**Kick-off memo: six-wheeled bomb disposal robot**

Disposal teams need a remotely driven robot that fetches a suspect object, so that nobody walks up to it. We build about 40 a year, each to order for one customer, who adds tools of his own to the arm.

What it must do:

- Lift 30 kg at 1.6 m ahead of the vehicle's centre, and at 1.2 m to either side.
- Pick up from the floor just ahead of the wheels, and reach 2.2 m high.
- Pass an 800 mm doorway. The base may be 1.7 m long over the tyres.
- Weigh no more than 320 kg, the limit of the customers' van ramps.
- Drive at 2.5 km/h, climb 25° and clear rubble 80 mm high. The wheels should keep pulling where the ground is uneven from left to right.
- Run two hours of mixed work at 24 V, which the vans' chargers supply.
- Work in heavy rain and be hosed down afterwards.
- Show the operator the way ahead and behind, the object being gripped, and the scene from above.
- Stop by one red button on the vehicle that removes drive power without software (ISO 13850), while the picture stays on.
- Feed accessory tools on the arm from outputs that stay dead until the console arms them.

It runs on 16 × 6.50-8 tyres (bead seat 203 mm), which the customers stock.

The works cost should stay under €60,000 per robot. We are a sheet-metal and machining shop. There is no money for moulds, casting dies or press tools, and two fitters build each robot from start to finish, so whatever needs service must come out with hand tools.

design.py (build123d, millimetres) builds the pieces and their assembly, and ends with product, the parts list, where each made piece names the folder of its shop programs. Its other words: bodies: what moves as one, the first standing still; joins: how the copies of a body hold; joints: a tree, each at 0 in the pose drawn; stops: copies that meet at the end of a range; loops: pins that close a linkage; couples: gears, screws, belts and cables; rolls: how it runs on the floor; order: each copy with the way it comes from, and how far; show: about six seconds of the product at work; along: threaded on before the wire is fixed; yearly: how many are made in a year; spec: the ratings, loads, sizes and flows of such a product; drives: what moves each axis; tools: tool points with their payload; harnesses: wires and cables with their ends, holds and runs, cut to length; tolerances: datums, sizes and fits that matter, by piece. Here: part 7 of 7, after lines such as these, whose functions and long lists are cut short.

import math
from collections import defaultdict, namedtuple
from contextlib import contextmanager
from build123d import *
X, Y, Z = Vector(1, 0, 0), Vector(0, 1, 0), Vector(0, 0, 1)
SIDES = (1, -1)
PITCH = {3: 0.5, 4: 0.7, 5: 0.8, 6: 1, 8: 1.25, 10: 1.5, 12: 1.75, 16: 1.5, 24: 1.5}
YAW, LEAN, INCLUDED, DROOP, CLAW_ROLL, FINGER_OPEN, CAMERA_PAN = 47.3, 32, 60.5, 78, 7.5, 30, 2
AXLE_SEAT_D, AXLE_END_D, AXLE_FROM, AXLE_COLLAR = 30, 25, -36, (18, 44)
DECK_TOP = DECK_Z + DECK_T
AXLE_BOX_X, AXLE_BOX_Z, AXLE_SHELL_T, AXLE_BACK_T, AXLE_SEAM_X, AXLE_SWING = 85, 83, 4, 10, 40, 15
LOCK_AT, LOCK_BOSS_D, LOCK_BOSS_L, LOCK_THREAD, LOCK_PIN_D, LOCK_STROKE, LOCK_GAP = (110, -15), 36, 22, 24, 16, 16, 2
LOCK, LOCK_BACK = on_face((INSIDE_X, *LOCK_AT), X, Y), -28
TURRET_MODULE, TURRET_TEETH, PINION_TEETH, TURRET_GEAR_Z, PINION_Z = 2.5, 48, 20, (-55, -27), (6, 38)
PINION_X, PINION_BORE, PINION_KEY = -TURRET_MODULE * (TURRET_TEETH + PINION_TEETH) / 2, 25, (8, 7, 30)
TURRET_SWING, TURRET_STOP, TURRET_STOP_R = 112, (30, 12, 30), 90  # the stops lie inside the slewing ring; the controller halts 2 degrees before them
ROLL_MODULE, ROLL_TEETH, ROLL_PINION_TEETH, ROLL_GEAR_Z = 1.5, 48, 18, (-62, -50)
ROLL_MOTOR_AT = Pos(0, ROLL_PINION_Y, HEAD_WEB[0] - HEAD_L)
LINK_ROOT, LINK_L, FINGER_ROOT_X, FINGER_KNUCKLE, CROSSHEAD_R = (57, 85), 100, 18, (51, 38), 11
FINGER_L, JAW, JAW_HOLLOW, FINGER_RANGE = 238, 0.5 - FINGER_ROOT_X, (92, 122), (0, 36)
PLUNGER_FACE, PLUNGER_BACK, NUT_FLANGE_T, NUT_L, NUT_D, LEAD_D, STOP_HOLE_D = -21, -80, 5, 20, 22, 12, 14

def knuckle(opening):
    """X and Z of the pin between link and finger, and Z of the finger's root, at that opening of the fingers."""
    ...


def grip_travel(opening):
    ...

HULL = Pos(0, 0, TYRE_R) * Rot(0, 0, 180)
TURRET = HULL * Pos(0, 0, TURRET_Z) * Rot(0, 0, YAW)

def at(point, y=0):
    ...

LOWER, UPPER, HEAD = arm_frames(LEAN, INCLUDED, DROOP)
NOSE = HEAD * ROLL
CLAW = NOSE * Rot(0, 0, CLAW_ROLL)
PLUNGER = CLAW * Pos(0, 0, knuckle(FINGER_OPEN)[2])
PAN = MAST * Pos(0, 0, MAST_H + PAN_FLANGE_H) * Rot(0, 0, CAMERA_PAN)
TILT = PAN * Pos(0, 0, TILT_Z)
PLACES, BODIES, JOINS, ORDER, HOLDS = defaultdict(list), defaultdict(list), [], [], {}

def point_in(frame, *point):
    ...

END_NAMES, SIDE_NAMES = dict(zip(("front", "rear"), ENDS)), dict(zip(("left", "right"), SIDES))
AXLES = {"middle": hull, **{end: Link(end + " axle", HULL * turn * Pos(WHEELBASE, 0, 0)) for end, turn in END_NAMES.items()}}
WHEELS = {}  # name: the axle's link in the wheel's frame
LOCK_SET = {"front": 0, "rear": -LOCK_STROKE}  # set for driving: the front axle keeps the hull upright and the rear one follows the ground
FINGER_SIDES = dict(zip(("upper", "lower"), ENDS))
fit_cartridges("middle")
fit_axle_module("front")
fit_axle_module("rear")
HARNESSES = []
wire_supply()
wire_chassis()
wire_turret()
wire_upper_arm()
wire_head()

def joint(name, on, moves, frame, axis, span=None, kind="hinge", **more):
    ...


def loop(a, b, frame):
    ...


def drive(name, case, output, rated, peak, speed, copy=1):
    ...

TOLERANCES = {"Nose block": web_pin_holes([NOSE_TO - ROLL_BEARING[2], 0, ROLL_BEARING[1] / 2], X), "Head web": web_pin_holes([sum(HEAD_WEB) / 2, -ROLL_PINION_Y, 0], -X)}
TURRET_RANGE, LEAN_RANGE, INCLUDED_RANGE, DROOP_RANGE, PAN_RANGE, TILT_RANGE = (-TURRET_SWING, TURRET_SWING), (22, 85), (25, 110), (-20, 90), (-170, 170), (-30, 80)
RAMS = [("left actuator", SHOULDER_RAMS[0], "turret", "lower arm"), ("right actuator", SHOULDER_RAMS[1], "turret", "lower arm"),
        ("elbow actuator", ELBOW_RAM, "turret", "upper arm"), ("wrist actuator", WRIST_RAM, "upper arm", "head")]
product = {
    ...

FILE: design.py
    "joints": [
        *[joint(end + " axle lock", "hull", end + " lock pin", HULL * turn * LOCK, Z, (-LOCK_STROKE - LOCK_SET[end], -LOCK_SET[end]), "slide", holds_by=[f"Axle lock-{k}", f"Axle lock pin-{k}"])
          for k, (end, turn) in enumerate(END_NAMES.items(), 1)],
        *[joint(end + " axle", "hull", end + " axle", AXLES[end].frame, X, (-AXLE_SWING, AXLE_SWING), holds_by="load", after={end + " axle lock": -LOCK_STROKE - LOCK_SET[end]}) for end in END_NAMES],
        *[joint(name, axle.body, name, Pos(point_in(axle.frame, 0, 0, sum(AXLE_COLLAR) / 2)), -Y) for name, axle in WHEELS.items()],
        joint("turret", "hull", "turret", TURRET, Z, [v - YAW for v in TURRET_RANGE]),
        joint("turret pinion", "hull", "turret pinion", HULL * Pos(PINION_X, 0, DECK_TOP), Z),
        joint("shoulder", "turret", "lower arm", LOWER, Y, [v - LEAN for v in LEAN_RANGE]),
        joint("elbow", "lower arm", "upper arm", UPPER, -Y, [v - INCLUDED for v in INCLUDED_RANGE], after={"shoulder": 0}),  # the shoulder actuators hold the lower arm meanwhile
        joint("wrist", "upper arm", "head", HEAD, Y, [v - DROOP for v in DROOP_RANGE]),
        *[joint(name + " swing", base, name + " case", unit.frame, Y) for name, unit, base, _ in RAMS],
        *[joint(name + " stroke", name + " case", name + " rod", unit.frame * Pos(unit.body, 0, 0), X, kind="slide") for name, unit, _, _ in RAMS],
        joint("claw roll", "head", "claw", CLAW, Z),
        joint("roll pinion", "head", "roll pinion", NOSE * ROLL_MOTOR_AT, Z),
        joint("grip", "claw", "plunger", PLUNGER, Z, [grip_travel(v) for v in FINGER_RANGE], "slide"),
        joint("grip screw", "claw", "grip screw", CLAW, Z),
        *[joint(name + " finger", "plunger", name + " finger", PLUNGER * turn * Pos(FINGER_ROOT_X, 0, 0), Y) for name, turn in FINGER_SIDES.items()],
        *[joint(name + " link", "claw", name + " link", CLAW * turn * at(LINK_ROOT), Y) for name, turn in FINGER_SIDES.items()],
        joint("camera pan", "upper arm", "camera fork", PAN, Z, [v - CAMERA_PAN for v in PAN_RANGE]),
        joint("camera tilt", "camera fork", "mast camera", TILT, Y, TILT_RANGE),
    ],
    "stops": [*[{"joint": end + " axle", "at": side * AXLE_SWING, "between": [f"Stop lug-{2 * k + 5 + (side < 0)}", f"Buffer-{2 * k + 1 + (side < 0)}"]} for k, end in enumerate(END_NAMES) for side in SIDES],
              *[{"joint": "turret", "at": round(side * TURRET_SWING - YAW, 2), "between": ["Turret stop-3", f"Turret stop-{k}"]} for k, side in enumerate(SIDES, 1)],
              {"joint": "grip", "at": round(grip_travel(FINGER_RANGE[1]), 2), "between": ["Grip nut-1", "Stop screw-1"]}],
    "loops": [*[loop(name + " rod", moved, unit.frame * Pos(unit.span, 0, 0)) for name, unit, _, moved in RAMS],
              *[loop(name + " link", name + " finger", CLAW * turn * at(knuckle(FINGER_OPEN))) for name, turn in FINGER_SIDES.items()]],
    "couples": [
        {"follows": "turret pinion", "drive": "turret", "ratio": -TURRET_TEETH / PINION_TEETH, "between": ["Turret pinion-1", "Turret gear-1"]},
        {"follows": "roll pinion", "drive": "claw roll", "ratio": -ROLL_TEETH / ROLL_PINION_TEETH, "between": ["Roll pinion-1", "Roll gear-1"]},
        {"follows": "grip screw", "drive": "grip", "ratio": -360 / PITCH[LEAD_D], "between": ["Grip screw-1", "Grip nut-1"]},
    ],
    "rolls": {"along": [-1, 0, 0], "wheels": [[name, f"Tyre-{k + 1}"] for k, name in enumerate(WHEELS)]},

    "drives": [
        *[drive(name, "Wheel gearmotor", "Wheel gear output", 68, 110, 246, k + 1) for k, name in enumerate(WHEELS)],  # it climbs 32 degrees without end; a short bank of 40 takes about 100 N m from the rear wheels
        drive("turret", "Turret gearmotor", "Turret motor shaft", 190, 300, 15),
        drive("shoulder", "Shoulder actuator", "Shoulder actuator rod", 1100, 1500, 5),  # two of 6 kN in step, on a lever of 94 mm or more; one is named for both
        drive("elbow", "Elbow actuator", "Elbow actuator rod", 1260, 1560, 4) | {"with": "shoulder"},  # 12 kN on a lever of 105 mm or more
        drive("wrist", "Wrist actuator", "Wrist actuator rod", 270, 345, 10),  # 6 kN on a lever of 45 mm or more
        drive("claw roll", "Roll gearmotor", "Roll motor shaft", 30, 45, 60),
        drive("grip", "Grip gearmotor", "Grip motor shaft", 4700, 5200, 3),  # the drive board's current limit sets the peak
        drive("camera pan", "Pan drive", "Pan flange", 1.5, 3, 60),
        drive("camera tilt", "Tilt shaft", "Tilt drive", 1.5, 3, 60),
    ],
    # With the front axle lock home and the hull within 2 degrees of level, the controller gives full reach within 45 degrees of ahead, and 1.2 m beyond if both locks are home.
    # Up to 10 degrees of tilt, again only with the front lock home, it gives full reach within 20 degrees of ahead. Outside these limits the arm may only fold, and turn once folded.
    "tools": [{"on": "Crosshead-1", "at": point_in(PLUNGER, 0, 0, 95), "payload_kg": 30}],
    "tolerances": TOLERANCES,
    "harnesses": HARNESSES,
    "order": ORDER,
    "show": [
        {"move": {"roll": 500, "turret": -YAW, "camera pan": 40, "camera tilt": 40}, "seconds": 1.5},
        {"move": {"shoulder": 34, "elbow": -14, "wrist": -36, "claw roll": 90, "camera pan": 0}, "seconds": 1.5},
        {"move": {"grip": round(grip_travel(2))}, "seconds": 0.7},
        {"move": {"shoulder": 10, "elbow": 10, "wrist": -50, "turret": -90, "claw roll": 180}, "seconds": 1.5},
        {"move": {"roll": 0, "turret": 0, "shoulder": 0, "elbow": 0, "wrist": 0, "claw roll": 0, "camera tilt": 0}, "seconds": 1.5},
        {"move": {"grip": 0}, "seconds": 0.5},
    ],
    "spec": {"grams": 275000, "volts": 24, "run_hours": 2},
}
